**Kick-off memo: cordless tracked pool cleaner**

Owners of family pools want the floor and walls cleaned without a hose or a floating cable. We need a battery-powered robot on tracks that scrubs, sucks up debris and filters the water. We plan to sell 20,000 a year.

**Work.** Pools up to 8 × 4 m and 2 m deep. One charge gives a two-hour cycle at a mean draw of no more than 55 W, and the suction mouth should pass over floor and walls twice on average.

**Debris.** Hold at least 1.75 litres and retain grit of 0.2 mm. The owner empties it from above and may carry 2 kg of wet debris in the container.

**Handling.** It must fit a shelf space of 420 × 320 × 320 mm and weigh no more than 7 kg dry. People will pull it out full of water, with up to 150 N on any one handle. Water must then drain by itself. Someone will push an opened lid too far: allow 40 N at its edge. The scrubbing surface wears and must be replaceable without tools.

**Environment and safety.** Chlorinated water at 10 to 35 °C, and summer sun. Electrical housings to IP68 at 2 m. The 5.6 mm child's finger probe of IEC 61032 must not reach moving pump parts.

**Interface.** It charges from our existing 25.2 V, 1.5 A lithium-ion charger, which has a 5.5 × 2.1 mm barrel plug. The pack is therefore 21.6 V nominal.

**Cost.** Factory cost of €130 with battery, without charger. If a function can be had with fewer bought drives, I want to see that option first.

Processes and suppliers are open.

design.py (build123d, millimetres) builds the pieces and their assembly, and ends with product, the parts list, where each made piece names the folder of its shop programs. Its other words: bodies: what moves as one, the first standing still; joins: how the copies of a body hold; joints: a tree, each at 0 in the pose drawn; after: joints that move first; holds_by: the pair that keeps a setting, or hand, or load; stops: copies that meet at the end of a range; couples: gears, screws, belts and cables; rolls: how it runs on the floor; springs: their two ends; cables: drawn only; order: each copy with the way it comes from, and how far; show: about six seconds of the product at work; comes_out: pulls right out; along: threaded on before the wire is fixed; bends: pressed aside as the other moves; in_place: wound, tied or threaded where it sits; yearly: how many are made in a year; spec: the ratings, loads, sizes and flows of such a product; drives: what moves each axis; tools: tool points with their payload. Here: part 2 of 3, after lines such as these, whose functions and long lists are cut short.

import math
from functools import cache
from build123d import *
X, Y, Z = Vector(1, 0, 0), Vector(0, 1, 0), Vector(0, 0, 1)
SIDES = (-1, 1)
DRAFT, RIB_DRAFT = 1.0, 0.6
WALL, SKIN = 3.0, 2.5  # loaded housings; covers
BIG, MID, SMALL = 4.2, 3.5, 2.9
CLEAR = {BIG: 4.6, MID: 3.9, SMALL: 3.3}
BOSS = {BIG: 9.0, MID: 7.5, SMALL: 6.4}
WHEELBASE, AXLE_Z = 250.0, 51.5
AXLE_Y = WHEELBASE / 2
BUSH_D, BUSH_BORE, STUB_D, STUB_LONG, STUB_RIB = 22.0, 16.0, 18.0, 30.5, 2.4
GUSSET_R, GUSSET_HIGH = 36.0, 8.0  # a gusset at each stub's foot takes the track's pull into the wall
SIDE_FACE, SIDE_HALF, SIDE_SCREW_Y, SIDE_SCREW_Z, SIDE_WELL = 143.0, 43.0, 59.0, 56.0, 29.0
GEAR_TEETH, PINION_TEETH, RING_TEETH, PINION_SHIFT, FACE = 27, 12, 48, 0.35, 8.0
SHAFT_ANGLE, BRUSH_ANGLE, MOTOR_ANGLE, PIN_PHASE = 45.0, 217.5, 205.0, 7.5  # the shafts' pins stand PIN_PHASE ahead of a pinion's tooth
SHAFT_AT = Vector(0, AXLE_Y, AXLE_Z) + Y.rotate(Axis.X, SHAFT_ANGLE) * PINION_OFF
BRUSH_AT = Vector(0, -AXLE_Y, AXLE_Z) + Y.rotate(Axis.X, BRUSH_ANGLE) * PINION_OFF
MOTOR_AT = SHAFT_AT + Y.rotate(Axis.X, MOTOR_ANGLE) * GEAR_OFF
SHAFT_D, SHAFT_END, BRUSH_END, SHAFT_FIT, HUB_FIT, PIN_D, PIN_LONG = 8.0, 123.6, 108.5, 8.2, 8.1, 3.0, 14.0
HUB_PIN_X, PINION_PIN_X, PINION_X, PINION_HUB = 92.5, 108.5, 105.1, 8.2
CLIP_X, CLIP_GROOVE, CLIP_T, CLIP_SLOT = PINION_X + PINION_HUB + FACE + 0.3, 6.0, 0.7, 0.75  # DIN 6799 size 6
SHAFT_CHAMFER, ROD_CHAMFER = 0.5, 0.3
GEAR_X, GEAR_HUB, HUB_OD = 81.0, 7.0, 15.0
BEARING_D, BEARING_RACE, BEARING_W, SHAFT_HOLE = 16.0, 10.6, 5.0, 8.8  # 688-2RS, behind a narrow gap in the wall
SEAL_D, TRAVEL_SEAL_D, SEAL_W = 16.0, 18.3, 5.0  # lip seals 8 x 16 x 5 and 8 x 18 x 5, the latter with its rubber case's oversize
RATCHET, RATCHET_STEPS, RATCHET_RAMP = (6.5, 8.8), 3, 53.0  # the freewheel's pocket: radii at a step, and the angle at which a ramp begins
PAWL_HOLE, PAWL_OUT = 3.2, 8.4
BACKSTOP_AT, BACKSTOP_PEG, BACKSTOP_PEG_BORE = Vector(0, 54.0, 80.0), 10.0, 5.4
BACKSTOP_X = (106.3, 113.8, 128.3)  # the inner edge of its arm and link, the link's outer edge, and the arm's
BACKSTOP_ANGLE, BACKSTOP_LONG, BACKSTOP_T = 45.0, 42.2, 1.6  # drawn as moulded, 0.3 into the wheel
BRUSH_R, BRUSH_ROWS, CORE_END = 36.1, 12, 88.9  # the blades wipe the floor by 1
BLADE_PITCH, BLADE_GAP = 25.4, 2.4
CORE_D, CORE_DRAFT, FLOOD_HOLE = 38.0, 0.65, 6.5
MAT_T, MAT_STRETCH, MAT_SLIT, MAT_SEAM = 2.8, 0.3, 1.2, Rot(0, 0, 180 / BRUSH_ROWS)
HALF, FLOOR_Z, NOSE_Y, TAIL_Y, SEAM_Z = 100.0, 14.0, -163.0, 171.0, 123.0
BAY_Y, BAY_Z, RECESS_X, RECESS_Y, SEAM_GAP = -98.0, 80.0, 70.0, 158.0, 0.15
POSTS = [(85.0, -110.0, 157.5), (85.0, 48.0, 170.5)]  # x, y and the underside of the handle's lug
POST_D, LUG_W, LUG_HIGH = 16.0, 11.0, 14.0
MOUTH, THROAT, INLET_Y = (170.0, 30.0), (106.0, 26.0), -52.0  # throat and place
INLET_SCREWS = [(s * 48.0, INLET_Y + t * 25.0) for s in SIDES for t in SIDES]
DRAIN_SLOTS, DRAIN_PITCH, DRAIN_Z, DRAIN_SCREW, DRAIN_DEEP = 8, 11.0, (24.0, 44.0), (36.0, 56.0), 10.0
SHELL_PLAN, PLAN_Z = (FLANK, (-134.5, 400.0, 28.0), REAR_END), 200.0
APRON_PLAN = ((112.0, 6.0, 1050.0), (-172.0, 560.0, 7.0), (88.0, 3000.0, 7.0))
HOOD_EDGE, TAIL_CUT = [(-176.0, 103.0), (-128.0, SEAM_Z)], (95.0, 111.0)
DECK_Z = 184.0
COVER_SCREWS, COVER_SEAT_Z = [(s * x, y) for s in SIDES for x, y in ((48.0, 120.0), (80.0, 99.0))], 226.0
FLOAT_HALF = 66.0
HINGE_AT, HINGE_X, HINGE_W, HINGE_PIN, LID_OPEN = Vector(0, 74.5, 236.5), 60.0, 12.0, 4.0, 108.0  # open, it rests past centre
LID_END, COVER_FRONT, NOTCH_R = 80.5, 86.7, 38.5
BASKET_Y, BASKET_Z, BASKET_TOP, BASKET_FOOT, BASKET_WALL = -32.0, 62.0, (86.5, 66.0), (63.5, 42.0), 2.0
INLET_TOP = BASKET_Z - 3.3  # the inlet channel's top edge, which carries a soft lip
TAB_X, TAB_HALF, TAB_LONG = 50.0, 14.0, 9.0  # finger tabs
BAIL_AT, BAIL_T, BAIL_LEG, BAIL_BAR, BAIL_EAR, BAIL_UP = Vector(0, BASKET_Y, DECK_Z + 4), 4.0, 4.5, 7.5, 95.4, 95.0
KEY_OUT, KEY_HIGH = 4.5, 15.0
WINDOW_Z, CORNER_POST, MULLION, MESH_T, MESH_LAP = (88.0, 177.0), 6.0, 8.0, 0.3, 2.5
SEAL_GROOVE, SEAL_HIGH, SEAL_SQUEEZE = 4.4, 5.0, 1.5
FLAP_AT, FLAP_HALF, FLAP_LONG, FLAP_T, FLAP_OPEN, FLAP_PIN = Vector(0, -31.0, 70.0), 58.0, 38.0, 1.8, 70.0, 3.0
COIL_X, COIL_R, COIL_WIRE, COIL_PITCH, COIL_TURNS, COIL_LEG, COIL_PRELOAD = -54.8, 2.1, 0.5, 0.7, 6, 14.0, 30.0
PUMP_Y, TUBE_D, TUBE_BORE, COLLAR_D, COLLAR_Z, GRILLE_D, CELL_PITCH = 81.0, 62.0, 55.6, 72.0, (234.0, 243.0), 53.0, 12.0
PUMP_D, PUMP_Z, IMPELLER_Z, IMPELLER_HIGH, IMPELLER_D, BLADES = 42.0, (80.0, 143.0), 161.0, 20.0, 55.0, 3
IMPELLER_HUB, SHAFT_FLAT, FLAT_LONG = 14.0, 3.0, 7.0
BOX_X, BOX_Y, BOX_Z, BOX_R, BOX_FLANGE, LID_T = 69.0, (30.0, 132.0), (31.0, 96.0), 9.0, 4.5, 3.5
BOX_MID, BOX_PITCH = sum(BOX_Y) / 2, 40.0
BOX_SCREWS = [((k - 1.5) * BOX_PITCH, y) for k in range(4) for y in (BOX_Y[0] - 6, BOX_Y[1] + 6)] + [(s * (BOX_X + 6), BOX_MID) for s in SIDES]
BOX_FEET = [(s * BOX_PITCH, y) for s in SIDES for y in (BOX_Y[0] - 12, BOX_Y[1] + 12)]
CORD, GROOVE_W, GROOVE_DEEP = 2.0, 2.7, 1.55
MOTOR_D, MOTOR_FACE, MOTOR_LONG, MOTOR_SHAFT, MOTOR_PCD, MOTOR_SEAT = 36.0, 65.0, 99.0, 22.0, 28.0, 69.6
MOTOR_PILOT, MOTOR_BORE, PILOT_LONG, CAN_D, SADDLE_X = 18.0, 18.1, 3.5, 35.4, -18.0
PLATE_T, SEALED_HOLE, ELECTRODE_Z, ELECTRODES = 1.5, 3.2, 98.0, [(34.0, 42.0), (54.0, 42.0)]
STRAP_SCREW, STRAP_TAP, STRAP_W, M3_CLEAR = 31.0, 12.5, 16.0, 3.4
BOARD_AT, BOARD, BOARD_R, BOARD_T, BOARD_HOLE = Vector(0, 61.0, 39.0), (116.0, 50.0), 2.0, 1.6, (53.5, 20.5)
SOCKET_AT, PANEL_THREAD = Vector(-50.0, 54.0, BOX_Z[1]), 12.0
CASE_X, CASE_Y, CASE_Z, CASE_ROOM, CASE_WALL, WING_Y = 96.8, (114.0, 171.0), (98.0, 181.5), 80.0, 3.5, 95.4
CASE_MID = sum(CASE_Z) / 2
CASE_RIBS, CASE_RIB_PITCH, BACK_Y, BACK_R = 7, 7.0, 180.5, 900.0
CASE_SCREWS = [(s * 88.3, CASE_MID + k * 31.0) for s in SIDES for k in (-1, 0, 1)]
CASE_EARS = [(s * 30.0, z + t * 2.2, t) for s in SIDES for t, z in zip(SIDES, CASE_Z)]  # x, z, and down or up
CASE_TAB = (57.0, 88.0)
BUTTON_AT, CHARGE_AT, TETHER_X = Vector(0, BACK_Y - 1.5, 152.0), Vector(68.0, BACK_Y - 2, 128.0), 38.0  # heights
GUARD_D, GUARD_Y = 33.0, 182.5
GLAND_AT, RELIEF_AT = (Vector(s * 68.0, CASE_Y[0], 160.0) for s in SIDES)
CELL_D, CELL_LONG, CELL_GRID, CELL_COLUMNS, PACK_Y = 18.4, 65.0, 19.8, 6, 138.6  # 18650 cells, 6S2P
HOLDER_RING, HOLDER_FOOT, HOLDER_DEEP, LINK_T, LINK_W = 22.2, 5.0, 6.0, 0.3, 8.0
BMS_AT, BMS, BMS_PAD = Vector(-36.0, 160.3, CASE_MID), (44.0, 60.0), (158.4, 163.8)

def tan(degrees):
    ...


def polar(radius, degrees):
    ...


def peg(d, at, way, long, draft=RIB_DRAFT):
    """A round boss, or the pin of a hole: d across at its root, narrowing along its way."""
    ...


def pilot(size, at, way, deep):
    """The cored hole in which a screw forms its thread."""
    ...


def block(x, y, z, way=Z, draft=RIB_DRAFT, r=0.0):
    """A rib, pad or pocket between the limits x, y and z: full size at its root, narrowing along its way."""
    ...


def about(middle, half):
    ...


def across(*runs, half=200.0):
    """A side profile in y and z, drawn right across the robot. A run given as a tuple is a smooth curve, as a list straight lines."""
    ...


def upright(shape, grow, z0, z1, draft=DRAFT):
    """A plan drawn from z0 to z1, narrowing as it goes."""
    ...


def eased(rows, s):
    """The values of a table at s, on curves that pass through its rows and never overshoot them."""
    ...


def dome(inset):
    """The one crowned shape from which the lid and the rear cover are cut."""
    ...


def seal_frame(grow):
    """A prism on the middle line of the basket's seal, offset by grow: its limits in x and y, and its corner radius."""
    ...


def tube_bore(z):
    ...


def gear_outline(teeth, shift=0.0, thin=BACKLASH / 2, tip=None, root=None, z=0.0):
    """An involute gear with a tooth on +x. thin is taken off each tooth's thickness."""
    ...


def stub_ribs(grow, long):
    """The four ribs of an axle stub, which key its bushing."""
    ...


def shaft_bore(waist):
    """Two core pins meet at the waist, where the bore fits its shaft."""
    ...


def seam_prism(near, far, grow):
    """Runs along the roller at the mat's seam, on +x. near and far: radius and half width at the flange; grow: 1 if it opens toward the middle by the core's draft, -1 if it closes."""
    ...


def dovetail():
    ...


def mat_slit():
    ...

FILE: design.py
@cache
def make_brush_mat():
    """Wraps half of the roller. The lips along its two edges hook into the core's dovetail, and are thumbed out of it to change the mat with the roller in place."""
    hub = CORE_D / 2 - MAT_STRETCH + MAT_T
    with BuildPart() as part:
        add(peg(2 * hub, (0, 0, 0), Z, CORE_END, CORE_DRAFT))
        for odd in (0, 1):
            for k in range(4):
                start, end = max((k - odd / 2) * BLADE_PITCH + BLADE_GAP / 2, 0), min((k + 1 - odd / 2) * BLADE_PITCH - BLADE_GAP / 2, CORE_END)
                with BuildSketch(Plane.XY.offset(start)):
                    with PolarLocations(0, BRUSH_ROWS // 2, (odd + 0.5) * 360 / BRUSH_ROWS):
                        Polygon((hub - 1.5, -1.45), (BRUSH_R, -0.7), (BRUSH_R, 0.7), (hub - 1.5, 1.45), align=None)
                extrude(amount=end - start)
        add(peg(CORE_D - 2 * MAT_STRETCH, (0, 0, 0), Z, CORE_END, CORE_DRAFT) - dovetail(), mode=Mode.SUBTRACT)
        add(mat_slit(), mode=Mode.SUBTRACT)
    return part.part


@cache
def make_brush_core():
    """Half of the roller, from its flange at z = 0 inward. It floods and drains through the flange."""
    pin = CORE_END - HUB_PIN_X
    with BuildPart() as part:
        add(peg(CORE_D, (0, 0, 0), Z, CORE_END, CORE_DRAFT))
        add(MAT_SEAM * dovetail(), mode=Mode.SUBTRACT)
        add(peg(CORE_D + 7, (0, 0, 0), -Z, 1.8, 0))
        add(peg(CORE_D - 5, (0, 0, CORE_END), -Z, CORE_END - 1.2, CORE_DRAFT) - MAT_SEAM * seam_prism((CORE_D / 2 - 7.7, 9), (CORE_D / 2 + 2, 7), -1), mode=Mode.SUBTRACT)
        add([peg(HUB_OD, (0, 0, 0), Z, 14), peg(HUB_OD, (0, 0, 0), -Z, 3.4 - pin)])
        add(shaft_bore(2), mode=Mode.SUBTRACT)
        add(peg(PIN_D, (-10, 0, pin), X, 20, 0) - peg(CORE_D, (0, 0, 0), Z, 5, 0), mode=Mode.SUBTRACT)
        add([MAT_SEAM * peg(FLOOD_HOLE, polar(11.6, degrees) + Z * 1.2, -Z, 3, DRAFT) for degrees in (72, 144, 216, 288)], mode=Mode.SUBTRACT)
    return part.part


@cache
def make_drive_gear():
    """Teeth from z = 0, then the hub with its cross hole."""
    with BuildPart() as part:
        extrude(Face(gear_outline(GEAR_TEETH)), amount=FACE, dir=Z)
        add([peg(31, (0, 0, z), way, 2.5, 3) for z, way in ((0, Z), (FACE, -Z))], mode=Mode.SUBTRACT)
        add([peg(HUB_OD, (0, 0, FACE / 2), Z, FACE / 2 + GEAR_HUB), peg(HUB_OD, (0, 0, FACE / 2), -Z, FACE / 2)])
        add(shaft_bore(FACE / 2), mode=Mode.SUBTRACT)
        add(peg(PIN_D, (-10, 0, HUB_PIN_X - GEAR_X), X, 20, 0), mode=Mode.SUBTRACT)
    return part.part


POCKET_DEEP, POCKET_HALF = PINION_PIN_X - PINION_X + PIN_D / 2 + 0.1, PIN_D / 2 + 0.1


def pinion(hub, start):
    """Hub from z = start, then the teeth."""
    with BuildPart() as part:
        add(peg(hub, (0, 0, start), Z, PINION_HUB - start, -RIB_DRAFT))
        extrude(Face(gear_outline(PINION_TEETH, PINION_SHIFT, z=PINION_HUB)), amount=FACE, dir=Z)
    return part.part


@cache
def make_pinion():
    """Both ends of the shaft's pin lie in a slot, with 1 to spare at each."""
    with BuildPart() as part:
        add(pinion(20.6, 0.4))
        add(peg(BEARING_RACE, (0, 0, 0), Z, 1, 0))  # touches the bearing's inner ring only
        with BuildSketch():
            Rectangle(PIN_LONG + 2, 2 * POCKET_HALF, rotation=PIN_PHASE)
        extrude(amount=POCKET_DEEP, mode=Mode.SUBTRACT)
        with Locations(*(polar(7.2, PIN_PHASE + s * degrees) for s in SIDES for degrees in (45, 90, 135))):  # cored out for an even wall
            Hole(1.4, PINION_HUB - 2)
        Hole(SHAFT_FIT / 2, 30)
    return part.part


@cache
def make_freewheel_pinion():
    """Its pawl slides through the shaft, as in a lawn mower's wheel. Forward it drops in front of a step and drives it;
    in reverse the ramps push it to and fro, and the pinion stands."""
    pitch = 360 / RATCHET_STEPS
    tip, root = (Vector(math.sqrt(r * r - POCKET_HALF ** 2), -POCKET_HALF) for r in RATCHET)
    ramp = polar(RATCHET[1], RATCHET_RAMP)
    halfway = polar(sum(RATCHET) / 2, (RATCHET_RAMP + pitch - tip.get_angle(X)) / 2)
    with BuildPart() as part:
        add(pinion(21.6, 0))
        with BuildSketch(Plane.XY.rotated((0, 0, 180 - PIN_PHASE))):
            with BuildLine():
                for k in range(RATCHET_STEPS):
                    a, b, c, d, e, f = (at.rotate(Axis.Z, k * pitch) for at in (tip, root, X * RATCHET[1], ramp, halfway, tip.rotate(Axis.Z, pitch)))
                    Line(a, b)
                    ThreePointArc(b, c, d)
                    ThreePointArc(d, e, f)
            make_face()
        extrude(amount=POCKET_DEEP, mode=Mode.SUBTRACT)
        Hole(SHAFT_FIT / 2, 30)
    return part.part


BACKSTOP_BOSS = Vector(SIDE_SCREW_Y - BACKSTOP_AT.Y, BACKSTOP_AT.Z - SIDE_SCREW_Z)
BACKSTOP_EYES = [(Vector(), BACKSTOP_PEG + 0.2, BACKSTOP_X[2] - HALF), (BACKSTOP_BOSS, BOSS[MID] + 1.15, BACKSTOP_X[1] - HALF)]  # place, bore and length: on its peg, and on the side cover's boss


@cache
def make_backstop():
    """Built on its peg, with x to the rear and y downward. Its springy arm trails over the left rear wheel's teeth, and butts them in reverse.
    The arm is wide, so that it doesn't buckle when the robot is pushed backward on land."""
    foot, parting, top = (x - HALF for x in BACKSTOP_X)
    with BuildPart() as part:
        with Locations(Rot(0, 0, BACKSTOP_ANGLE)):
            add([block((0, BACKSTOP_LONG), about(0, BACKSTOP_T / 2), z, way) for z, way in (((foot, parting), -Z), ((parting, top), Z))])
        with Locations(Rot(0, 0, math.degrees(math.atan2(BACKSTOP_BOSS.Y, BACKSTOP_BOSS.X)))):
            add(block((0, BACKSTOP_BOSS.length), (1.4, 3.4), (foot, parting), -Z))
        for at, bore, end in BACKSTOP_EYES:
            add([peg(bore + 3.2, at + Z * parting, way, long) for way, long in ((Z, end - parting), (-Z, parting)) if long])
            add(peg(bore, at, Z, end), mode=Mode.SUBTRACT)
    return part.part


# A shaft: its two ends, where its clips begin, and its cross holes (place, diameter)
CROSS_SHAFT = ((-SHAFT_END, SHAFT_END), (-CLIP_X, CLIP_X), [(-PINION_PIN_X, PAWL_HOLE), (HUB_PIN_X, PIN_D), (PINION_PIN_X, PIN_D)])
BRUSH_SHAFT = ((-BRUSH_END, SHAFT_END), (-PINION_X, CLIP_X), [(-HUB_PIN_X, PIN_D), (HUB_PIN_X, PIN_D), (PINION_PIN_X, PIN_D)])


def shaft(ends, clips, holes):
    with BuildPart() as part:
        add(peg(SHAFT_D, (0, 0, ends[0]), Z, ends[1] - ends[0], 0))
        chamfer(part.edges().filter_by(GeomType.CIRCLE), SHAFT_CHAMFER)
        for s, z in zip(SIDES, clips):
            add(peg(SHAFT_D, (0, 0, z), Z * s, CLIP_SLOT, 0) - peg(CLIP_GROOVE, (0, 0, z), Z * s, 1, 0), mode=Mode.SUBTRACT)
        add([peg(d, (-5, 0, z), X, 10, 0) for z, d in holes], mode=Mode.SUBTRACT)
    return part.part


@cache
def make_cross_shaft():
    return shaft(*CROSS_SHAFT)


@cache
def make_brush_shaft():
    """Geared to the right track only, so that it doesn't tie the two tracks together."""
    return shaft(*BRUSH_SHAFT)


# ---------------------------------------------------------------- chassis

def between_walls(low, high, z):
    """The room between the side walls, whose half width runs from low to high over the heights z."""
    with BuildPart() as part:
        with BuildSketch(Plane.XZ):
            Polygon((-low, z[0]), (low, z[0]), (high, z[1]), (-high, z[1]), align=None)
        extrude(amount=250, both=True)
    return part.part


def brush_bay(inset):
    """The wall behind and over the brush, from the floor to the nose, moved into the tub by inset."""
    return [(BAY_Y + 0.9 + inset, FLOOR_Z + inset), (BAY_Y + inset, BAY_Z - 4 + inset * 0.4), (BAY_Y - 4 + inset * 0.4, BAY_Z + inset),
            (-128 + inset * 0.3, BAY_Z + inset), (NOSE_Y + inset, 100 + inset * 0.55)]


def rear_recess(grow):
    return block(about(0, RECESS_X + grow), (RECESS_Y - grow, TAIL_Y + 20), (0, 150), -Y, DRAFT)


def post(at, side, inset):
    """A hollow pillar that grows out of the side wall, up to the shell; its screw goes in from underneath."""
    x, y, z = at
    top, foot = z - SKIN - inset, BAY_Z if y < 0 else FLOOR_Z
    d = POST_D - 1.7 * inset
    neck = block((side * x, side * (HALF - 1 - 0.8 * inset)), about(y, d / 2 + (top - foot) * tan(RIB_DRAFT) - 0.3), (foot, SEAM_Z - 4 - inset))
    return peg(d, (side * x, y, top), -Z, top - foot, -RIB_DRAFT) + neck


def post_vent(at, side):
    """A notch in the top of a pillar, through which its air leaves."""
    x, y, z = at
    return block(about(side * x, 1), (y + 4.6, y + POST_D), (z - SKIN - WALL - 1.5, z - SKIN), -Z)


def tub(inset):
    """The inside of the chassis."""
    with BuildPart() as part:
        add(across([*brush_bay(inset), (NOSE_Y + inset - 0.7, 150), (TAIL_Y - inset + 0.5, 150), (TAIL_Y - inset - 0.8, 28 + inset * 0.4)], [(TAIL_Y - 14 - inset * 0.4, FLOOR_Z + inset)]))
        add(between_walls(HALF - inset - 0.7, HALF - inset + 0.7, (FLOOR_Z, 150)), mode=Mode.INTERSECT)
        add(block(about(0, RECESS_X + inset), (RECESS_Y - inset - 0.9, TAIL_Y + 20), (0, 152), Z, RIB_DRAFT), mode=Mode.SUBTRACT)
        add([post(at, s, WALL - inset) for at in POSTS for s in SIDES], mode=Mode.SUBTRACT)
    return part.part


def chassis_top(drop=0.0):
    """The top edge of the side walls: under the shell, then an ear beside the battery."""
    nose, = eased([*HOOD_EDGE], NOSE_Y)
    edge = [(NOSE_Y, nose), HOOD_EDGE[1], (TAIL_CUT[0] + 0.6, SEAM_Z), (TAIL_CUT[0] + 5, 137), (116, 136), (150, 106), (TAIL_Y, CASE_Z[0] + 2)]
    return [(y, z - SEAM_GAP - drop) for y, z in edge]


def at_side(side, at, x, turn=0.0):
    """A place on a cross axis, with z pointing out to that side; turn is about +x."""
    return Plane(origin=Vector(at) + X * side * x, x_dir=Y.rotate(Axis.X, turn), z_dir=X * side).location


AXLES = [Vector(0, t * AXLE_Y, AXLE_Z) for t in SIDES]
SIDE_SCREWS = [Vector(0, t * SIDE_SCREW_Y, SIDE_SCREW_Z) for t in SIDES]
DRAIN_XS = [(k - (DRAIN_SLOTS - 1) / 2) * DRAIN_PITCH for k in range(DRAIN_SLOTS)]
REAR_BOSSES = [(s * x, z, long) for s in SIDES for (x, z), long in ((DRAIN_SCREW, DRAIN_DEEP), (CASE_TAB, CASE_Y[1] - WALL - RECESS_Y))]


def drain_slots():
    return [block(about(x, 4), (RECESS_Y - 5, RECESS_Y), DRAIN_Z, -Y, DRAFT, 2) for x in DRAIN_XS]


@cache
def make_chassis():
    floor = FLOOR_Z + WALL
    with BuildPart() as part:
        add(across(chassis_top(), [(TAIL_Y, 28), (TAIL_Y - 14, FLOOR_Z), (NOSE_Y + 16, FLOOR_Z), (NOSE_Y + 6, FLOOR_Z + 5), (NOSE_Y + 1.2, FLOOR_Z + 14)], half=HALF))
        with BuildSketch(Plane.XZ.offset(-HOOD_EDGE[1][0]), mode=Mode.PRIVATE) as lip:  # closes the gap under the shell's ledge
            Polygon((-HALF, SEAM_Z - 3.1), (HALF, SEAM_Z - 3.1), (115, SEAM_Z - 2.7), (115, SEAM_Z - SEAM_GAP), (-115, SEAM_Z - SEAM_GAP), (-115, SEAM_Z - 2.7), align=None)
        add(extrude(lip.sketch, amount=HOOD_EDGE[1][0] - TAIL_CUT[0], mode=Mode.PRIVATE) & (upright(APRON_PLAN, -1, 110, 130, 0) + upright(SHELL_PLAN, 0.3, 110, 130, 0)))
        add(tub(WALL), mode=Mode.SUBTRACT)
        add([post(at, s, 0) for at in POSTS for s in SIDES])
        add(across([*brush_bay(0), (NOSE_Y - 9, 100), (NOSE_Y - 9, 0)], [(BAY_Y + 1.1, 0)]) & between_walls(HALF - 2.4, HALF - 3.5, (0, 104)), mode=Mode.SUBTRACT)
        add(rear_recess(0), mode=Mode.SUBTRACT)
        add(block(about(0, HALF - 2.6), (CASE_Y[0], TAIL_Y + 5), (CASE_Z[0], 150), -Z), mode=Mode.SUBTRACT)  # the battery sits in here
        add([post(at, s, WALL) for at in POSTS for s in SIDES], mode=Mode.SUBTRACT)
        add([peg(CLEAR[BIG], (s * x, y, z - 8), Z, 8, 0) for x, y, z in POSTS for s in SIDES] + [post_vent(at, s) for at in POSTS for s in SIDES], mode=Mode.SUBTRACT)
        # floor: window and bosses for the inlet, holes for the motor block and the stop that sets its gears' mesh, ribs, ledges for the battery
        add(block(about(0, MOUTH[0] / 2 + 3), about(INLET_Y, MOUTH[1] / 2 + 3), (FLOOR_Z, floor), Z, 0, 6), mode=Mode.SUBTRACT)
        add([peg(BOSS[MID] + 0.2, (*at, floor), Z, 9) for at in INLET_SCREWS] + [block(about(x, 6), (y + 3.85, y + 6.2), (floor, floor + 3)) for x, y in BOX_FEET if y > BOX_MID])
        add([pilot(MID, (*at, FLOOR_Z), Z, 12) for at in INLET_SCREWS] + [peg(CLEAR[MID], (*at, FLOOR_Z), Z, WALL, 0) for at in BOX_FEET], mode=Mode.SUBTRACT)
        add([block(about(0, HALF - 2), about(y, 1), (floor, floor + 6)) for y in (-14, 0, 100)])
        add([block((s * 90, s * (HALF - 1.5)), about(CASE_Y[0] + 5, 1.6), (floor, CASE_Z[0] + 0.5)) for s in SIDES])
        # rear: drain slots and bosses
        add(drain_slots(), mode=Mode.SUBTRACT)
        add([peg(BOSS[MID] + 0.2, (x, RECESS_Y, z), Y, long) for x, z, long in REAR_BOSSES])
        add([pilot(MID, (x, RECESS_Y + long, z), -Y, 11.5) for x, z, long in REAR_BOSSES], mode=Mode.SUBTRACT)
        # sides: the backstop's peg, axle stubs, bearing seats and the side covers' bosses
        add(peg(BACKSTOP_PEG, BACKSTOP_AT - X * HALF, -X, BACKSTOP_X[2] - HALF))
        add(peg(BACKSTOP_PEG_BORE, BACKSTOP_AT - X * BACKSTOP_X[2], X, BACKSTOP_X[2] - HALF), mode=Mode.SUBTRACT)
        for s in SIDES:
            with Locations(*(at_side(s, at, HALF) for at in AXLES)):
                add([peg(BOSS[BIG] + 0.4, (0, 0, 0), Z, STUB_LONG), *stub_ribs(0, STUB_LONG), block(about(0, GUSSET_R), about(0, STUB_RIB / 2 + 0.2), (0, GUSSET_HIGH))])
                add(pilot(BIG, (0, 0, STUB_LONG), -Z, STUB_LONG + 1), mode=Mode.SUBTRACT)
            with Locations(*(at_side(s, at, HALF) for at in (SHAFT_AT, BRUSH_AT))):
                add(peg(BEARING_D + 5, (0, 0, 0), Z, BEARING_W))
                add([peg(BEARING_D - 0.09, (0, 0, 0), Z, BEARING_W, 0), peg(BEARING_RACE + 2, (0, 0, 0), -Z, 0.8, 0), peg(SHAFT_HOLE, (0, 0, 0), -Z, 4, 0)], mode=Mode.SUBTRACT)
                add(peg(BEARING_D + 1, (0, 0, BEARING_W), -Z, 0.6, 45), mode=Mode.SUBTRACT)
            with Locations(*(at_side(s, at, HALF) for at in SIDE_SCREWS)):
                add(peg(BOSS[MID] + 1, (0, 0, 0), Z, SIDE_FACE - SIDE_WELL - HALF))
                add(pilot(MID, (0, 0, SIDE_FACE - SIDE_WELL - HALF), -Z, SIDE_FACE - SIDE_WELL - HALF + 1), mode=Mode.SUBTRACT)
    return part.part


def channel_size(z):
    """The inlet channel's inner width and length at the height z."""
    low, high = FLOOR_Z - SKIN, BASKET_Z - 0.3
    return [a + (b - a) * (z - low) / (high - low) for a, b in zip(MOUTH, THROAT)]


def funnel(grow, z0, z1):
    with BuildPart() as part:
        for z in (z0, z1):
            with BuildSketch(Plane.XY.offset(z)):
                RectangleRounded(*(a + 2 * grow * k for a, k in zip(channel_size(z), (1.18, 1))), 4 + grow)
        loft(ruled=True)
    return part.part


@cache
def make_inlet_channel():
    """From the suction mouth up to the lip under the basket's floor."""
    with BuildPart() as part:
        add(block(about(0, MOUTH[0] / 2 + 9), about(0, 31), (FLOOR_Z - SKIN, FLOOR_Z), Z, 0, 8))
        add(funnel(2.2, FLOOR_Z, INLET_TOP))
        add(funnel(0, FLOOR_Z - SKIN, INLET_TOP), mode=Mode.SUBTRACT)
        with Locations(*((x, y - INLET_Y) for x, y in INLET_SCREWS)):
            Hole(CLEAR[MID] / 2, FLOOR_Z + 1)
    return part.part


def lip_cone(foot, tip):
    """Widens upward from the channel's top edge; foot and tip are its offsets from the channel's inside."""
    with BuildPart() as part:
        for z, grow in ((INLET_TOP, foot), (BASKET_Z, tip)):
            with BuildSketch(Plane.XY.offset(z)):
                RectangleRounded(*(a + 2 * grow for a in channel_size(INLET_TOP)), 4 + grow)
        loft(ruled=True)
    return part.part


@cache
def make_inlet_lip():
    """Moulded onto the channel's top edge, 4 high and 2.5 outward; drawn as the basket bends it. It keeps grit from slipping out under the basket."""
    return lip_cone(2.2, 5.2) - lip_cone(0.6, 4.3)


DRAIN_FLAP, DRAIN_FLAP_T = (92.0, 44.0), 1.0
DRAIN_MID = DRAIN_Z[0] - 3 + DRAIN_FLAP[1] / 2
DRAIN_HOLES, DRAIN_EYE = [(s * DRAIN_SCREW[0], DRAIN_SCREW[1] - DRAIN_MID) for s in SIDES], BOSS[MID] + 0.4


@cache
def make_drain_flap():
    """Sucked shut while the pump runs; it lets the water out when the robot is lifted."""
    with BuildPart() as part:
        with BuildSketch():
            RectangleRounded(*DRAIN_FLAP, 3)
            with Locations(*DRAIN_HOLES):
                Circle(DRAIN_EYE / 2, mode=Mode.SUBTRACT)
        extrude(amount=DRAIN_FLAP_T)
    return part.part


@cache
def make_drain_grid():
    """Clamps the drain flap along its top and guards it."""
    wide, high = DRAIN_FLAP[0] / 2 + 3.5, DRAIN_FLAP[1] / 2 + 3.5
    with BuildPart() as part:
        add(block(about(0, wide), about(0, high), (0, DRAIN_DEEP + SKIN), Z, DRAFT, 5))
        add(block(about(0, wide - 2), about(0, high - 2), (0, DRAIN_DEEP), Z, DRAFT, 3), mode=Mode.SUBTRACT)
        add(block(about(0, wide - 1), about(DRAIN_Z[1] + 5 - DRAIN_MID, 1), (DRAIN_FLAP_T - 0.15, DRAIN_DEEP), -Z))
        add([block(about(x, 4), (3 - high, DRAIN_Z[1] + 2 - DRAIN_MID), (DRAIN_DEEP, DRAIN_DEEP + SKIN), Z, 0, 2) for x in DRAIN_XS], mode=Mode.SUBTRACT)
        with Locations(*DRAIN_HOLES):
            Hole(CLEAR[MID] / 2, 20)
    return part.part


def pillar_rooms():
    x, y, z = POSTS[0]
    return [peg(POST_D + 0.4, (s * x, y, z), -Z, 80, -RIB_DRAFT) for s in SIDES]


def float_arch():
    """Trims the front float's lift."""
    return block(about(0, 60), about(POSTS[0][1], 15), (BAY_Z + WALL, BAY_Z + 26), Z, DRAFT)


@cache
def make_front_float():
    """Closed-cell foam, caught between the two front pillars. With both floats, and all its hollows flooded, the robot weighs about 3.7 N in water, between its axles."""
    x, y, z = POSTS[0]
    with BuildPart() as part:
        add(block(about(0, x - 4), about(y, 10.5), (BAY_Z + WALL, z - SKIN), Z, DRAFT))
        add([*pillar_rooms(), float_arch()], mode=Mode.SUBTRACT)
    return part.part


def post_rooms():
    return [peg(16, (x, y, DECK_Z), Z, 58, DRAFT) for x, y in COVER_SCREWS if abs(x) < FLOAT_HALF]


@cache
def make_rear_float():
    """Closed-cell foam under the rear cover, where it rights the robot."""
    with BuildPart() as part:
        add(block(about(0, FLOAT_HALF), (COVER_FRONT + SKIN, 150), (DECK_Z, 250), Z, DRAFT, 4))
        add(dome(SKIN + 0.2), mode=Mode.INTERSECT)
        add([peg(2 * NOTCH_R, (0, PUMP_Y, DECK_Z), Z, 70, -DRAFT), *post_rooms()], mode=Mode.SUBTRACT)
        add([block((s * (HINGE_X - 8), s * (FLOAT_HALF + 5)), (COVER_FRONT, 150), (220, 250), -Z, DRAFT) for s in SIDES], mode=Mode.SUBTRACT)  # under the hinge's braces
    return part.part


# ---------------------------------------------------------------- basket; built round its own middle in x and y

def basket_half(z, inset=0.0):
    t = (z - BASKET_Z) / (DECK_Z - BASKET_Z)
    return [a + (b - a) * t - inset for a, b in zip(BASKET_FOOT, BASKET_TOP)]


def basket_body(inset, z0, z1):
    with BuildPart() as part:
        for z in (z0, z1):
            with BuildSketch(Plane.XY.offset(z)):
                Rectangle(*(2 * half for half in basket_half(z, inset)))
        loft(ruled=True)
        fillet(part.edges().filter_by(Plane.XY, reverse=True), 3 - inset)
    return part.part


def panel_plane(k):
    """The inner face of the basket's wall k (0 front, 1 right, 2 rear, 3 left), with z pointing out and the origin at the window's sill."""
    out = (-Y).rotate(Axis.Z, 90 * k)
    low, high = (out * basket_half(z, BASKET_WALL)[1 - k % 2] + Z * z for z in WINDOW_Z)
    sideways = Z.cross(out)
    return Plane(origin=low, x_dir=sideways, z_dir=sideways.cross(high - low)), (high - low).length


def panel_outline(k, grow):
    slant = panel_plane(k)[1]
    low, high = (basket_half(z)[k % 2] - CORNER_POST + grow for z in WINDOW_Z)
    return [(-low, -grow), (low, -grow), (high, slant + grow), (-high, slant + grow)]


def mesh(k):
    with BuildPart() as part:
        with BuildSketch() as sketch:
            Polygon(*panel_outline(k, MESH_LAP), align=None)
            fillet(sketch.vertices(), 2)
        extrude(amount=MESH_T)
    return part.part


@cache
def make_end_mesh():
    """150 micron polyester cloth."""
    return mesh(0)


@cache
def make_side_mesh():
    return mesh(1)


def rim_block(grow, z, way=Z, draft=RIB_DRAFT):
    x, (y0, y1), r = seal_frame(grow)
    return block(x, (y0 - BASKET_Y, y1 - BASKET_Y), z, way, draft, r)


RIM_X, RIM_Y = (half + SEAL_GROOVE + 1.9 for half in BASKET_TOP)
TAB_ROOT = -RIM_Y - BAIL_BAR + 2.5


def finger_tab(side):
    """Rises forward from the bail."""
    y, z = TAB_ROOT, BAIL_T / 2
    profile = across([(y, z - 3), (y - TAB_LONG, z - 3 + TAB_LONG), (y - TAB_LONG, z + TAB_LONG - 0.4), (y + 0.6, z - 1)], [(y + 0.6, z - 3)])
    return profile & block(about(side * TAB_X, TAB_HALF), (y - TAB_LONG + 0.3, y + 3), (z - 3, z + 20), Z, RIB_DRAFT, 2)


@cache
def make_bail():
    """Lies round the front of the basket's rim. Lifted by its tabs, it swings up over the basket's middle, which then hangs level. Built round its pivots."""
    inner = [(BAIL_EAR + 0.3, 0), (BAIL_EAR + 0.3, -8), (RIM_X + 0.5, -RIM_Y - 0.5)]
    outer = [(x + BAIL_LEG, y if y > -RIM_Y else y - BAIL_BAR) for x, y in inner]
    with BuildPart() as part:
        with BuildSketch() as sketch:
            for half, radius, mode in ((outer, 14, Mode.ADD), (inner, 9.8, Mode.SUBTRACT)):
                with BuildSketch(mode=mode) as side:
                    Polygon(*half[::-1], *((-x, y) for x, y in half), align=None)
                    fillet(side.vertices().group_by(Axis.Y)[0], radius)
        extrude(sketch.sketch, amount=BAIL_T / 2, both=True)
        add([finger_tab(s) for s in SIDES])
        add([peg(BAIL_T, X * s * (BAIL_EAR + 0.3 + BAIL_LEG), X * -s, BAIL_LEG + 3.5, 0) for s in SIDES])  # pivots, sprung into the basket's ears
        chamfer([edge for edge in part.edges().filter_by(GeomType.CIRCLE) if edge.is_closed and abs(edge.arc_center.X) < BAIL_EAR], 0.5)
    return part.part


def bail_hole(side):
    return BAIL_AT - Y * BASKET_Y + X * side * (BAIL_EAR - 3.5), X * side


@cache
def make_basket():
    floor, groove, lips = BASKET_Z + BASKET_WALL, DECK_Z + BASKET_WALL, DECK_Z + BASKET_WALL + 4
    hinge, stop = FLAP_AT - Y * BASKET_Y, BAIL_T / 2 + 8 * tan(BAIL_UP - 90) - 0.1
    with BuildPart() as part:
        add(basket_body(0, BASKET_Z, DECK_Z))
        add(rim_block(SEAL_GROOVE / 2 + 1.9, (DECK_Z, lips)))
        # the key: turned round, the basket stands on it, too high for the lid to shut
        add(block(about(0, 1.4), (BASKET_TOP[1] - 4.5, BASKET_TOP[1] + KEY_OUT), (DECK_Z - KEY_HIGH, DECK_Z + 1), Y))
        for s in SIDES:  # the bail's ears, the posts that stop it upright and the ledges on which it lies
            add(block((s * (RIM_X - 1.7), s * BAIL_EAR), about(0, 5), (DECK_Z, BAIL_AT.Z + 4)))
            add(block((s * (RIM_X - 1), s * (BAIL_EAR + BAIL_LEG)), (stop, stop + 3), (DECK_Z, BAIL_AT.Z + 8)))
            add(block(about(s * TAB_X, 6), (-RIM_Y - 4.5, 1 - RIM_Y), (DECK_Z, BAIL_AT.Z - BAIL_T / 2)))
            add(peg(BAIL_T + 0.3, *bail_hole(s), 4, 0), mode=Mode.SUBTRACT)
        add(rim_block(SEAL_GROOVE / 2, (groove, lips), -Z) - rim_block(-SEAL_GROOVE / 2, (groove, lips)), mode=Mode.SUBTRACT)
        add([basket_body(BASKET_WALL, floor, DECK_Z), rim_block(-SEAL_GROOVE / 2 - BASKET_WALL + 0.1, (DECK_Z, lips), -Z, RIB_DRAFT)], mode=Mode.SUBTRACT)
        for k in range(4):
            plane, slant = panel_plane(k)
            with BuildSketch(plane.offset(-0.2)):
                Polygon(*panel_outline(k, 0), align=None)
                if k % 2 == 0:
                    Rectangle(MULLION, 3 * slant, mode=Mode.SUBTRACT)
            extrude(amount=BASKET_WALL + 0.5, dir=(-Y).rotate(Axis.Z, 90 * k), mode=Mode.SUBTRACT)
            add(plane.location * mesh(k % 2), mode=Mode.SUBTRACT)
        add(block(about(0, THROAT[0] / 2), about(INLET_Y - BASKET_Y, THROAT[1] / 2), (BASKET_Z, floor), Z, 0, 4), mode=Mode.SUBTRACT)
        for s in SIDES:  # lugs for the flap's pin
            add(block((s * (FLAP_HALF + 0.3), s * (BASKET_FOOT[0] - 0.6)), about(hinge.Y, 3.8), (floor, hinge.Z + 3.8)))
        add(peg(FLAP_PIN - 0.06, hinge - X * 80, X, 160, 0), mode=Mode.SUBTRACT)
    return part.part


def seal_outline(side):
    """Width, length and corner radius of the seal's inner (-1) or outer (1) edge."""
    x, y, r = seal_frame(side * (SEAL_GROOVE / 2 + 0.1))
    return x[1] - x[0], y[1] - y[0], r


@cache
def make_basket_seal():
    """Closed-cell foam."""
    with BuildPart() as part:
        with BuildSketch():
            RectangleRounded(*seal_outline(1))
            RectangleRounded(*seal_outline(-1), mode=Mode.SUBTRACT)
        extrude(amount=SEAL_HIGH)
    return part.part


FLAP_DROP = FLAP_AT.Z - BASKET_Z - BASKET_WALL


def between_ears():
    return block(about(0, FLAP_HALF - 2.25), about(0, 15), (FLAP_T - FLAP_DROP - 1, 8), -Z, 0.8)


@cache
def make_inlet_flap():
    """Built round its hinge. The tails of its ears meet the basket's floor when it is fully open."""
    top, tail = FLAP_T - FLAP_DROP, polar(10, FLAP_OPEN - math.degrees(math.asin(FLAP_DROP / 10)))
    with BuildPart() as part:
        for s in SIDES:
            with BuildSketch(Plane.YZ.offset(s * (FLAP_HALF - 1.25))):
                Polygon((-12, top - 0.5), (0, top - 0.5), (3, -2.5), (tail.X, tail.Y), (tail.X - 1.5, tail.Y + 1.5), (-2.5, 3.6), align=None)
                Circle(FLAP_PIN / 2 + 0.12, mode=Mode.SUBTRACT)
            extrude(amount=1.2, both=True)
        add(between_ears(), mode=Mode.SUBTRACT)
        add(block(about(0, FLAP_HALF), (-FLAP_LONG, 0), (-FLAP_DROP, top), Z, 0, 1.5))
        add([block(about(23 * k, 0.7), (1 - FLAP_LONG, -1), (top, top + 1.6)) for k in range(-2, 3)])
        add([block(about(0, FLAP_HALF - 3.5), about(y, 0.7), (top, top + 1.2)) for y in (1.4 - FLAP_LONG, -4)])
        add(block(about(COIL_X + (COIL_TURNS + 2) * COIL_PITCH, 0.7), (-7, -FLAP_PIN / 2 - 0.2), (top, 2.5)))  # keeps the spring in its place
    return part.part


def flap_spring_path():
    """Round the flap's hinge: where each leg leaves the coil, in degrees from +y, so that its tip lies on the floor or on the flap."""
    reach, skew = math.hypot(COIL_R, COIL_LEG), math.degrees(math.atan2(COIL_LEG, COIL_R))
    dip = lambda drop: math.degrees(math.asin((drop - COIL_WIRE / 2) / reach))
    return skew - dip(FLAP_DROP), 180 + dip(FLAP_DROP - FLAP_T) - skew + 360 * COIL_TURNS

@cache
def make_flap_spring():
    """Wound along z. It shuts the flap when the pump stops."""
    first, last = flap_spring_path()
    coil = Rot(0, 0, first) * Edge.make_helix(COIL_PITCH, COIL_PITCH * (last - first) / 360, COIL_R)
    with BuildPart() as part:
        for path in (Edge.make_line(coil @ 0 + polar(0.1, first + 90), coil @ 0 + polar(COIL_LEG, first - 90)), coil, Edge.make_line(coil @ 1 + polar(0.1, last - 90), coil @ 1 + polar(COIL_LEG, last + 90))):
            with BuildSketch(Plane(origin=path @ 0, z_dir=path % 0)):
                Circle(COIL_WIRE / 2)
            sweep(path=path, is_frenet=True)
    return part.part


# ---------------------------------------------------------------- motor block

BOX_SEAL_X = MOTOR_FACE + PILOT_LONG + SEAL_W
MOTOR = at_side(1, MOTOR_AT, MOTOR_FACE)
MOTOR_TAPS = [polar(MOTOR_PCD / 2, 45 + 90 * k) for k in range(4)]
TOWER_TOP = PUMP_Z[1] + WALL + 2 * SEAL_W
STRAP_SCREWS = [(0, PUMP_Y + s * STRAP_SCREW) for s in SIDES]
BOARD_SCREWS = [(s * BOARD_HOLE[0], BOARD_AT.Y + t * BOARD_HOLE[1]) for s in SIDES for t in SIDES]


def box_outline(grow, z, way=Z, draft=RIB_DRAFT):
    return block(about(0, BOX_X + grow), (BOX_Y[0] - grow, BOX_Y[1] + grow), z, way, draft, BOX_R + grow)


def box_body(inset):
    """The dry box with the pump motor's tower."""
    roof = BOX_Z[1] - inset
    return box_outline(-inset, (BOX_Z[0], roof)) + peg(PUMP_D + 1.4 + 2 * (WALL - inset), (0, PUMP_Y, roof), Z, PUMP_Z[1] + WALL - BOX_Z[1])


def box_flange(z, lobes, way):
    with BuildPart() as part:
        with BuildSketch(Plane.XY.offset(z)) as sketch:
            with Locations((0, BOX_MID)):
                RectangleRounded(2 * (BOX_X + BOX_FLANGE), BOX_Y[1] - BOX_Y[0] + 2 * BOX_FLANGE, BOX_R + BOX_FLANGE)
            with Locations(*lobes):
                RectangleRounded(10, 10, 4.5)
        extrude(amount=WALL, dir=way)
    return part.part


def saddle(z, way):
    """A rib from the wall at z that steadies the tail of the gearmotor."""
    rib = block(about(SADDLE_X, 1.2), about(MOTOR_AT.Y, 9), (z, MOTOR_AT.Z - way.Z * 15), way)
    return rib - peg(CAN_D + 0.2, MOTOR_AT + X * (SADDLE_X - 2), X, 4, 0)


@cache
def make_motor_box():
    """The gearmotor is screwed to its end wall, where one straight bore takes both the motor's pilot and the shaft seal."""
    roof, under, seat = BOX_Z[1], BOX_Z[1] - WALL, MOTOR_SEAT - MOTOR_FACE
    with BuildPart() as part:
        add([box_body(0), box_flange(BOX_Z[0], BOX_SCREWS, Z)])
        add([peg(BOSS[MID] + 0.2, (*at, BOX_Z[0]), Z, 13) for at in BOX_SCREWS] + [peg(8, (*at, roof), Z, ELECTRODE_Z - roof) for at in ELECTRODES])
        add(peg(SEAL_D + 6, (0, PUMP_Y, PUMP_Z[1] + WALL), Z, 2 * SEAL_W))
        with Locations(MOTOR):
            add([peg(MOTOR_PILOT + 4.2, Z * 2, Z, BOX_SEAL_X - MOTOR_FACE - 2), peg(MOTOR_D - 1, Z * 2, Z, seat - 2)])
        with Locations((0, PUMP_Y)):
            with PolarLocations(0, 4, 45):  # centre the outlet tube on the pump's axis
                add(block((PUMP_D / 2 + 1.5, tube_bore(roof) / 2 - 0.1), about(0, 1.4), (roof, PUMP_Z[1])))
        add(box_body(WALL), mode=Mode.SUBTRACT)
        add([block((MOTOR_FACE, MOTOR_FACE + 2), about(MOTOR_AT.Y + at.X, 2.8), (MOTOR_AT.Z - 13, under), -Z, 0) for at in MOTOR_TAPS[:2]])  # lands for the motor's face
        add([peg(BOSS[MID] + 0.4, (*at, under), -Z, under - PUMP_Z[0]) for at in STRAP_SCREWS] + [saddle(under, -Z)])
        add([pilot(MID, (*at, PUMP_Z[0]), Z, under - PUMP_Z[0]) for at in STRAP_SCREWS] + [pilot(MID, (*at, BOX_Z[0]), Z, 11) for at in BOX_SCREWS], mode=Mode.SUBTRACT)
        top = (0, PUMP_Y, TOWER_TOP)
        add([peg(SEAL_D - 0.2, top, -Z, 2 * SEAL_W, 0), peg(SEAL_D + 1, top, -Z, 0.6, 45), peg(13.2, top, -Z, 2 * SEAL_W + WALL + 1, 0)], mode=Mode.SUBTRACT)
        with Locations(MOTOR):
            add([peg(MOTOR_BORE, Z * 0, Z, 10, 0), peg(MOTOR_PILOT + 1, Z * (BOX_SEAL_X - MOTOR_FACE), -Z, 0.5, 45), *(peg(SEALED_HOLE, at, Z, seat, 0) for at in MOTOR_TAPS)], mode=Mode.SUBTRACT)
        add([peg(PANEL_THREAD + 0.3, SOCKET_AT, -Z, WALL, 0), *(peg(SEALED_HOLE, (*at, under), Z, ELECTRODE_Z - under, 0) for at in ELECTRODES)], mode=Mode.SUBTRACT)
    return part.part


@cache
def make_motor_box_cover():
    top, foot = BOX_Z[0], BOX_Z[0] - LID_T
    groove = (top - GROOVE_DEEP, top)
    with BuildPart() as part:
        with BuildSketch(Plane.XY.offset(foot)):
            with Locations((0, BOX_MID)):
                RectangleRounded(2 * (BOX_X + BOX_FLANGE), BOX_Y[1] - BOX_Y[0] + 2 * BOX_FLANGE, BOX_R + BOX_FLANGE)
            with Locations(*BOX_SCREWS):
                RectangleRounded(10, 10, 4.5)
            with Locations(*((x, y - math.copysign(4, y - BOX_MID)) for x, y in BOX_FEET)):
                RectangleRounded(12, 18, 5)
        extrude(amount=LID_T - 1)
        extrude(part.faces().sort_by(Axis.Z)[-1], amount=1)
        add(box_outline(GROOVE_W / 2, groove, Z, 0) - box_outline(-GROOVE_W / 2, groove, Z, 0), mode=Mode.SUBTRACT)
        add(box_outline(-WALL - 0.2, (top, top + 2), Z, 8) - box_outline(-WALL - 2.4, (top, top + 2), Z, 0))  # pilot
        add([block(about(x, 1.1), (BOX_Y[0] + 2, BOX_Y[1] - 2), (foot - 3.5, foot), -Z) for x in (-52, -30, -10, 10, 30, 52)])
        add([saddle(top, Z), *(peg(BOSS[MID] + 0.3, (*at, foot), -Z, foot - FLOOR_Z - WALL) for at in BOX_FEET)])
        add([peg(BOSS[SMALL], (*at, top), Z, BOARD_AT.Z - top) for at in BOARD_SCREWS])
        add([pilot(SMALL, (*at, BOARD_AT.Z), -Z, 9) for at in BOARD_SCREWS] + [peg(CLEAR[MID], (*at, foot), Z, LID_T, 0) for at in BOX_SCREWS]
            + [pilot(MID, (*at, FLOOR_Z + WALL), Z, 11) for at in BOX_FEET], mode=Mode.SUBTRACT)
    return part.part


def o_ring(wide, long, corner):
    """A bought O-ring, as it lies in its groove."""
    with BuildPart() as part:
        with BuildSketch(mode=Mode.PRIVATE) as line:
            RectangleRounded(wide, long, corner)
        with BuildSketch(Plane.XZ):
            with Locations((wide / 2, 0)):
                Circle(CORD / 2)
        sweep(path=line.sketch.face().outer_wire())
    return part.part


@cache
def make_box_o_ring():
    return o_ring(2 * BOX_X, BOX_Y[1] - BOX_Y[0], BOX_R)


STRAP_LONG = 2 * STRAP_SCREW + 14
STRAP_HOLES = [(s * y, d) for s in SIDES for y, d in ((STRAP_SCREW, CLEAR[MID]), (STRAP_TAP, M3_CLEAR))]


@cache
def make_pump_strap():
    with BuildPart() as part:
        with BuildSketch():
            RectangleRounded(STRAP_W, STRAP_LONG, 4)
            for y, d in STRAP_HOLES:
                with Locations((0, y)):
                    Circle(d / 2, mode=Mode.SUBTRACT)
        extrude(amount=PLATE_T)
    return part.part


BLADE_ARC, BLADE_T = 100.0, 2.4


def blade(r0, r1, below, above):
    """A left-handed screw surface with a thickness: turning about +z, it drives the water up."""
    def section(degrees):
        z = IMPELLER_HIGH - 3 - (IMPELLER_HIGH - 6) * degrees / BLADE_ARC
        return Wire.make_polygon([polar(r, degrees) + Z * (z + dz) for r, dz in ((r0, -below), (r1, -below), (r1, above), (r0, above))])
    return Solid.make_loft([section(BLADE_ARC * k / 8) for k in range(9)])


def flat_shaft(play, z0, z1, shoulder):
    """The pump's shaft, or the bore for it, with a flat above the shoulder."""
    return peg(SHAFT_D + 2 * play, (0, 0, z0), Z, z1 - z0, 0) - block((SHAFT_FLAT + play, SHAFT_D), about(0, SHAFT_D), (shoulder, z1), Z, 0)


@cache
def make_impeller():
    shoulder = IMPELLER_HIGH - FLAT_LONG
    with BuildPart() as part:
        add(peg(IMPELLER_HUB, (0, 0, 0), Z, IMPELLER_HIGH, DRAFT))
        with PolarLocations(0, BLADES):
            add(blade(IMPELLER_HUB / 2 - 1.5, IMPELLER_D / 2, BLADE_T / 2, BLADE_T / 2))
            add(peg(IMPELLER_HUB + 0.8, (0, 0, IMPELLER_HIGH), -Z, IMPELLER_HIGH, DRAFT) & blade(IMPELLER_HUB / 2 - 1, IMPELLER_HUB, IMPELLER_HIGH, 0))  # under a blade, the hub tapers the other way
        add([flat_shaft(0.04, shoulder, IMPELLER_HIGH, shoulder), peg(SHAFT_D + 0.08, (0, 0, shoulder), -Z, shoulder, -0.8)], mode=Mode.SUBTRACT)
    return part.part


@cache
def make_control_board():
    with BuildPart() as part:
        with BuildSketch():
            RectangleRounded(*BOARD, BOARD_R)
            with GridLocations(2 * BOARD_HOLE[0], 2 * BOARD_HOLE[1], 2, 2):
                Circle(1.6, mode=Mode.SUBTRACT)
        extrude(amount=BOARD_T)
    return part.part


# ---------------------------------------------------------------- battery block

def case_outline(x, rim, y, way, r, draft=RIB_DRAFT):
    return block(about(0, x), y, (CASE_Z[0] + rim, CASE_Z[1] - rim), way, draft, r)


def case_room(inset):
    """The dry room of the battery case, from its mouth forward."""
    return case_outline(CASE_ROOM + CASE_WALL - inset, inset, (CASE_Y[0] + inset, CASE_Y[1]), -Y, 8 - inset)


def brow(way, long):
    """The flange along the top of the case's mouth, in which the two upper screws sit."""
    with BuildPart() as part:
        for step in (0, long):
            with BuildSketch(Plane(origin=Vector(0, CASE_Y[1], CASE_Z[1] - 2.5) + way * step, x_dir=X, z_dir=way)):
                Ellipse(*(half - step * tan(DRAFT) for half in (86, 9.7)))
        loft(ruled=True)
    return part.part


CELL_XS = [(k - (CELL_COLUMNS - 1) / 2) * CELL_GRID for k in range(CELL_COLUMNS)]
PACK_HALF = CELL_XS[-1] + HOLDER_RING / 2


@cache
def make_battery_case():
    front, mouth = CASE_Y
    skin = CASE_X - (mouth - front) * tan(RIB_DRAFT)
    with BuildPart() as part:
        add(case_outline(CASE_X, 0, CASE_Y, -Y, 6))
        add([block((s * (skin - 2.3), s * skin), (WING_Y, front), (CASE_Z[0] + 7, CASE_Z[1] - 7), -Y) for s in SIDES])
        add([block((s * (CASE_ROOM + 2.8), s * (skin - 2.4)), (front, mouth - WALL), (CASE_Z[0] + 3.2, CASE_Z[1] - 3.2), Y, RIB_DRAFT, 3) for s in SIDES], mode=Mode.SUBTRACT)
        add([block(about(x, 5.6), (mouth - 13, mouth - WALL), about(z, 3.3), -Y) for x, z in CASE_SCREWS])
        add([block(about(x, 3.4), (mouth - 9, mouth), (z - t * 6, z + t * 3.4), -Y, RIB_DRAFT, 3) for x, z, t in CASE_EARS] + [brow(-Y, WALL)])
        add(case_room(CASE_WALL), mode=Mode.SUBTRACT)
        add([block((s * (skin - 0.9), s * (CASE_X + 3)), (WING_Y - 1, mouth - 8), about(CASE_MID + 3 + (k - (CASE_RIBS - 1) / 2) * CASE_RIB_PITCH, 1.9), Y, 0.55)
             for s in SIDES for k in range(CASE_RIBS)], mode=Mode.SUBTRACT)
        # guides for the pack, tabs to the chassis, holes
        add([block((s * (PACK_HALF + 0.1), s * (PACK_HALF + 2.5)), (front + 2, PACK_Y - 4), (CASE_MID + t * 28, CASE_MID + t * 39), Y) for s in SIDES for t in SIDES])
        add([block(about(s * CASE_TAB[0], 8), (mouth - WALL, mouth), (CASE_TAB[1] - 6, CASE_Z[0] + 2), Y, 0, 1.5) for s in SIDES])
        add([pilot(MID, (x, mouth, z), -Y, 11) for x, z in CASE_SCREWS] + [peg(CLEAR[MID], (s * CASE_TAB[0], mouth, CASE_TAB[1]), -Y, WALL, 0) for s in SIDES]
            + [pilot(SMALL, (x, mouth, z), -Y, 7.2) for x, z, _ in CASE_EARS] + [peg(PANEL_THREAD + 0.3, at, Y, CASE_WALL, 0) for at in (GLAND_AT, RELIEF_AT)], mode=Mode.SUBTRACT)
    return part.part


def back_crown(inset):
    return Pos(0, BACK_Y - BACK_R, CASE_Z[0] - 5) * Solid.make_cylinder(BACK_R - inset, 100)


def back_room(inset):
    return case_outline(CASE_ROOM + 1.5 - inset, 2 + inset, (CASE_Y[1], BACK_Y + 2), Y, 7 - inset, DRAFT) & back_crown(inset)


PANEL_T, CAP_T, EYE_Z = 4.3, 4.0, (-1.2, 0.2)
JACK_BORE, JACK_PIN = 5.6, 2.0  # for a 5.5 x 2.1 barrel plug
TETHER_AT = Vector(TETHER_X, CHARGE_AT.Y + EYE_Z[0], CHARGE_AT.Z)


@cache
def make_battery_cover():
    """The button lies 1.5 inside its guard ring, and the cap's screw as far inside the cap's eye, so that neither meets the pool's wall."""
    mouth, ring = CASE_Y[1], CASE_WALL / 2
    groove = lambda grow: case_outline(CASE_ROOM + ring + grow, ring - grow, (mouth, mouth + GROOVE_DEEP), Y, 8 - ring + grow, 0)
    with BuildPart() as part:
        add([case_outline(CASE_X - 1, -1.5, (mouth, mouth + LID_T), Y, 6, DRAFT), back_room(0)])
        add([peg(GUARD_D, BUTTON_AT - Y, Y, GUARD_Y - BUTTON_AT.Y + 1, 10), peg(23, CHARGE_AT - Y * 3, Y, 3, 10)])
        add([block(about(x, 7), (mouth, mouth + LID_T), (z - t * 6, z + t * 3.4), Y, DRAFT, 3) for x, z, t in CASE_EARS if t < 0] + [brow(Y, LID_T + 2.4)])
        add([back_room(WALL), groove(GROOVE_W / 2) - groove(-GROOVE_W / 2), peg(22, CHARGE_AT, Y, 3, 0)], mode=Mode.SUBTRACT)
        # flats for the nuts, a blind boss for the cap, fingers that hold the pack
        add([peg(BOSS[SMALL] + 0.4, TETHER_AT - Y * 2, -Y, 9.2), peg(15.5, TETHER_AT - Y * SKIN, Y, SKIN + 1, -3)])
        add([peg(d, at - Y * PANEL_T, Y, PANEL_T - 0.5, -3) for at, d in ((BUTTON_AT, 29), (CHARGE_AT, 19.5))]
            + [block(about(s * CELL_XS[4], 4), (BMS_PAD[1], BACK_Y - 2), about(CASE_MID + t * 29.5, 1.2), -Y) for s in SIDES for t in SIDES])
        add([peg(GUARD_D - 8.5, BUTTON_AT, Y, 4, -10), peg(10.6, TETHER_AT, Y, 4, -3)], mode=Mode.SUBTRACT)
        add([peg(PANEL_THREAD + 0.3, at, -Y, PANEL_T, 0) for at in (BUTTON_AT, CHARGE_AT)]
            + [peg(CLEAR[MID], (x, mouth, z), Y, LID_T, 0) for x, z in CASE_SCREWS] + [peg(CLEAR[SMALL], (x, mouth, z), Y, LID_T, 0) for x, z, _ in CASE_EARS]
            + [peg(6, (x, mouth + LID_T, z), Y, 2.5, 0) for x, z, t in CASE_EARS if t > 0] + [pilot(SMALL, TETHER_AT, -Y, 9)], mode=Mode.SUBTRACT)
    return part.part


@cache
def make_case_o_ring():
    return o_ring(2 * CASE_ROOM + CASE_WALL, CASE_Z[1] - CASE_Z[0] - CASE_WALL, 8 - CASE_WALL / 2)


@cache
def make_charge_cap():
    """Plugs the charging socket, and hangs on a screw by its strap. Built along z from the cover, with the strap toward +x."""
    strap, neck = CHARGE_AT.X - TETHER_X, 2.2
    with BuildPart() as part:
        add([peg(21, (0, 0, 0), Z, CAP_T, 5), peg(10, (strap, 0, neck), Z, CAP_T - neck, 5), peg(10, (strap, 0, neck), -Z, neck - EYE_Z[0], 3), block((-20, strap), about(0, 4.2), (neck, CAP_T), Z, 5, 3)])
        add([peg(15.8, (0, 0, 0), Z, 2, 0), peg(CLEAR[SMALL], (strap, 0, EYE_Z[0]), Z, CAP_T, 0), peg(6, (strap, 0, EYE_Z[1]), Z, CAP_T, 0)], mode=Mode.SUBTRACT)
        with BuildSketch(Plane.XZ):  # a hollow plug that passes over the socket's pin, with two sealing beads
            bore, wall = JACK_PIN / 2 + 0.15, JACK_BORE / 2
            beads = [(wall + out, z + up) for z in (-2.4, 0.2) for out, up in ((0, -0.7), (0.25, -0.2), (0.25, 0.2), (0, 0.7))]
            Polygon((0, 2), (0, 1.4), (bore, 1.4), (bore, -4), (wall - 0.4, -4), *beads, (wall, 2), align=None)
        revolve(axis=Axis.Z)
    return part.part


@cache
def make_cell_holder():
    """Twelve rings on two rails, and two slots, of which one takes an edge of the protection module."""
    with BuildPart() as part:
        with BuildSketch(Plane.XY.offset(HOLDER_FOOT)):
            with GridLocations(CELL_GRID, CELL_GRID, CELL_COLUMNS, 2):
                Circle(HOLDER_RING / 2)
        extrude(amount=HOLDER_DEEP / 2)
        with Locations((0, 0, HOLDER_FOOT + HOLDER_DEEP / 2)), GridLocations(CELL_GRID, CELL_GRID, CELL_COLUMNS, 2):
            add(peg(HOLDER_RING, (0, 0, 0), Z, HOLDER_DEEP / 2, 2))
        with Locations(*((s * BMS_AT.X, -PACK_Y, HOLDER_FOOT) for s in SIDES)):
            add(block(about(0, BMS[0] / 2 + 1.9), BMS_PAD, (0, HOLDER_DEEP)))
            add(block(about(0, BMS[0] / 2 + 0.15), (BMS_AT.Y - 0.1, BMS_AT.Y + BOARD_T + 0.1), ((CELL_LONG - BMS[1]) / 2, HOLDER_DEEP), -Z), mode=Mode.SUBTRACT)
        with Locations((0, 0, HOLDER_FOOT)), GridLocations(CELL_GRID, CELL_GRID, CELL_COLUMNS, 2):
            add(peg(CELL_D + 0.3, (0, 0, 0), Z, HOLDER_DEEP, -RIB_DRAFT), mode=Mode.SUBTRACT)
        add([block(about(0, CELL_XS[-1] + 8), about(s * (CELL_GRID / 2 + 6.2), 1.2), (0, HOLDER_FOOT), -Z, DRAFT) for s in SIDES])
    return part.part


LINK_SIZE, LINK_HOLE = CELL_GRID + LINK_W, CELL_GRID - LINK_W


@cache
def make_cell_link():
    """Joins two pairs of cells in series."""
    with BuildPart() as part:
        with BuildSketch():
            RectangleRounded(LINK_SIZE, LINK_SIZE, 3)
            Circle(LINK_HOLE / 2, mode=Mode.SUBTRACT)
        extrude(amount=LINK_T)
    return part.part


END_LINK = [(-LINK_W / 2, -LINK_SIZE / 2), (LINK_W / 2, -LINK_SIZE / 2), (LINK_W / 2, -3), (10.5, -3), (10.5, 3), (LINK_W / 2, 3), (LINK_W / 2, LINK_SIZE / 2), (-LINK_W / 2, LINK_SIZE / 2)]
END_LINK_EYE = (7.5, 2.0)


@cache
def make_end_link():
    """A pole of the pack, with an eye for its lead."""
    with BuildPart() as part:
        with BuildSketch() as sketch:
            Polygon(*END_LINK, align=None)
            fillet(sketch.vertices(), 1.5)
            with Locations((END_LINK_EYE[0], 0)):
                Circle(END_LINK_EYE[1] / 2, mode=Mode.SUBTRACT)
        extrude(amount=LINK_T)
    return part.part


# ---------------------------------------------------------------- bought parts

def turned(*steps, bore=0.0):
    """A round part from its steps (diameter, from z, to z)."""
    with BuildPart() as part:
        add([peg(d, (0, 0, z0), Z, z1 - z0, 0) for d, z0, z1 in steps])
        if bore:
            Hole(bore / 2, 200)
    return part.part


@cache
def make_screw(d, long, head, high, point):
    """Pan head with a cross recess."""
    with BuildPart() as part:
        with BuildSketch(Plane.XZ):
            Polygon((0, -long), (d / 2 - point / 2, -long), (d / 2, -long + point), (d / 2, 0), (head / 2, 0), (head / 2, 0.55 * high), (head / 3, high), (0, high), align=None)
        revolve(axis=Axis.Z)
        with BuildSketch(Plane.XY.offset(high)):
            Rectangle(0.55 * head, 0.22 * d)
            Rectangle(0.22 * d, 0.55 * head)
        extrude(amount=-0.6 * high, mode=Mode.SUBTRACT)
    return part.part


@cache
def make_spring_pin():
    """Coiled; drawn as it sits, still a little larger than its hole."""
    with BuildPart() as part:
        Cylinder(PIN_D / 2 + 0.02, PIN_LONG, align=(Align.CENTER, Align.CENTER, Align.MIN))
        chamfer(part.edges().filter_by(GeomType.CIRCLE), ROD_CHAMFER)
        Hole(0.9, PIN_LONG)
    return part.part


@cache
def make_clip():
    with BuildPart() as part:
        with BuildSketch():
            Circle(CLIP_GROOVE)
            Circle(CLIP_GROOVE / 2, mode=Mode.SUBTRACT)
            Rectangle(CLIP_GROOVE + 1, 0.88 * CLIP_GROOVE, align=(Align.MIN, Align.CENTER), mode=Mode.SUBTRACT)
        extrude(amount=CLIP_T)
    return part.part


@cache
def make_dowel():
    with BuildPart() as part:
        Cylinder(PIN_D / 2, PIN_LONG, align=(Align.CENTER, Align.CENTER, Align.MIN))
        chamfer(part.edges().filter_by(GeomType.CIRCLE), ROD_CHAMFER)
    return part.part
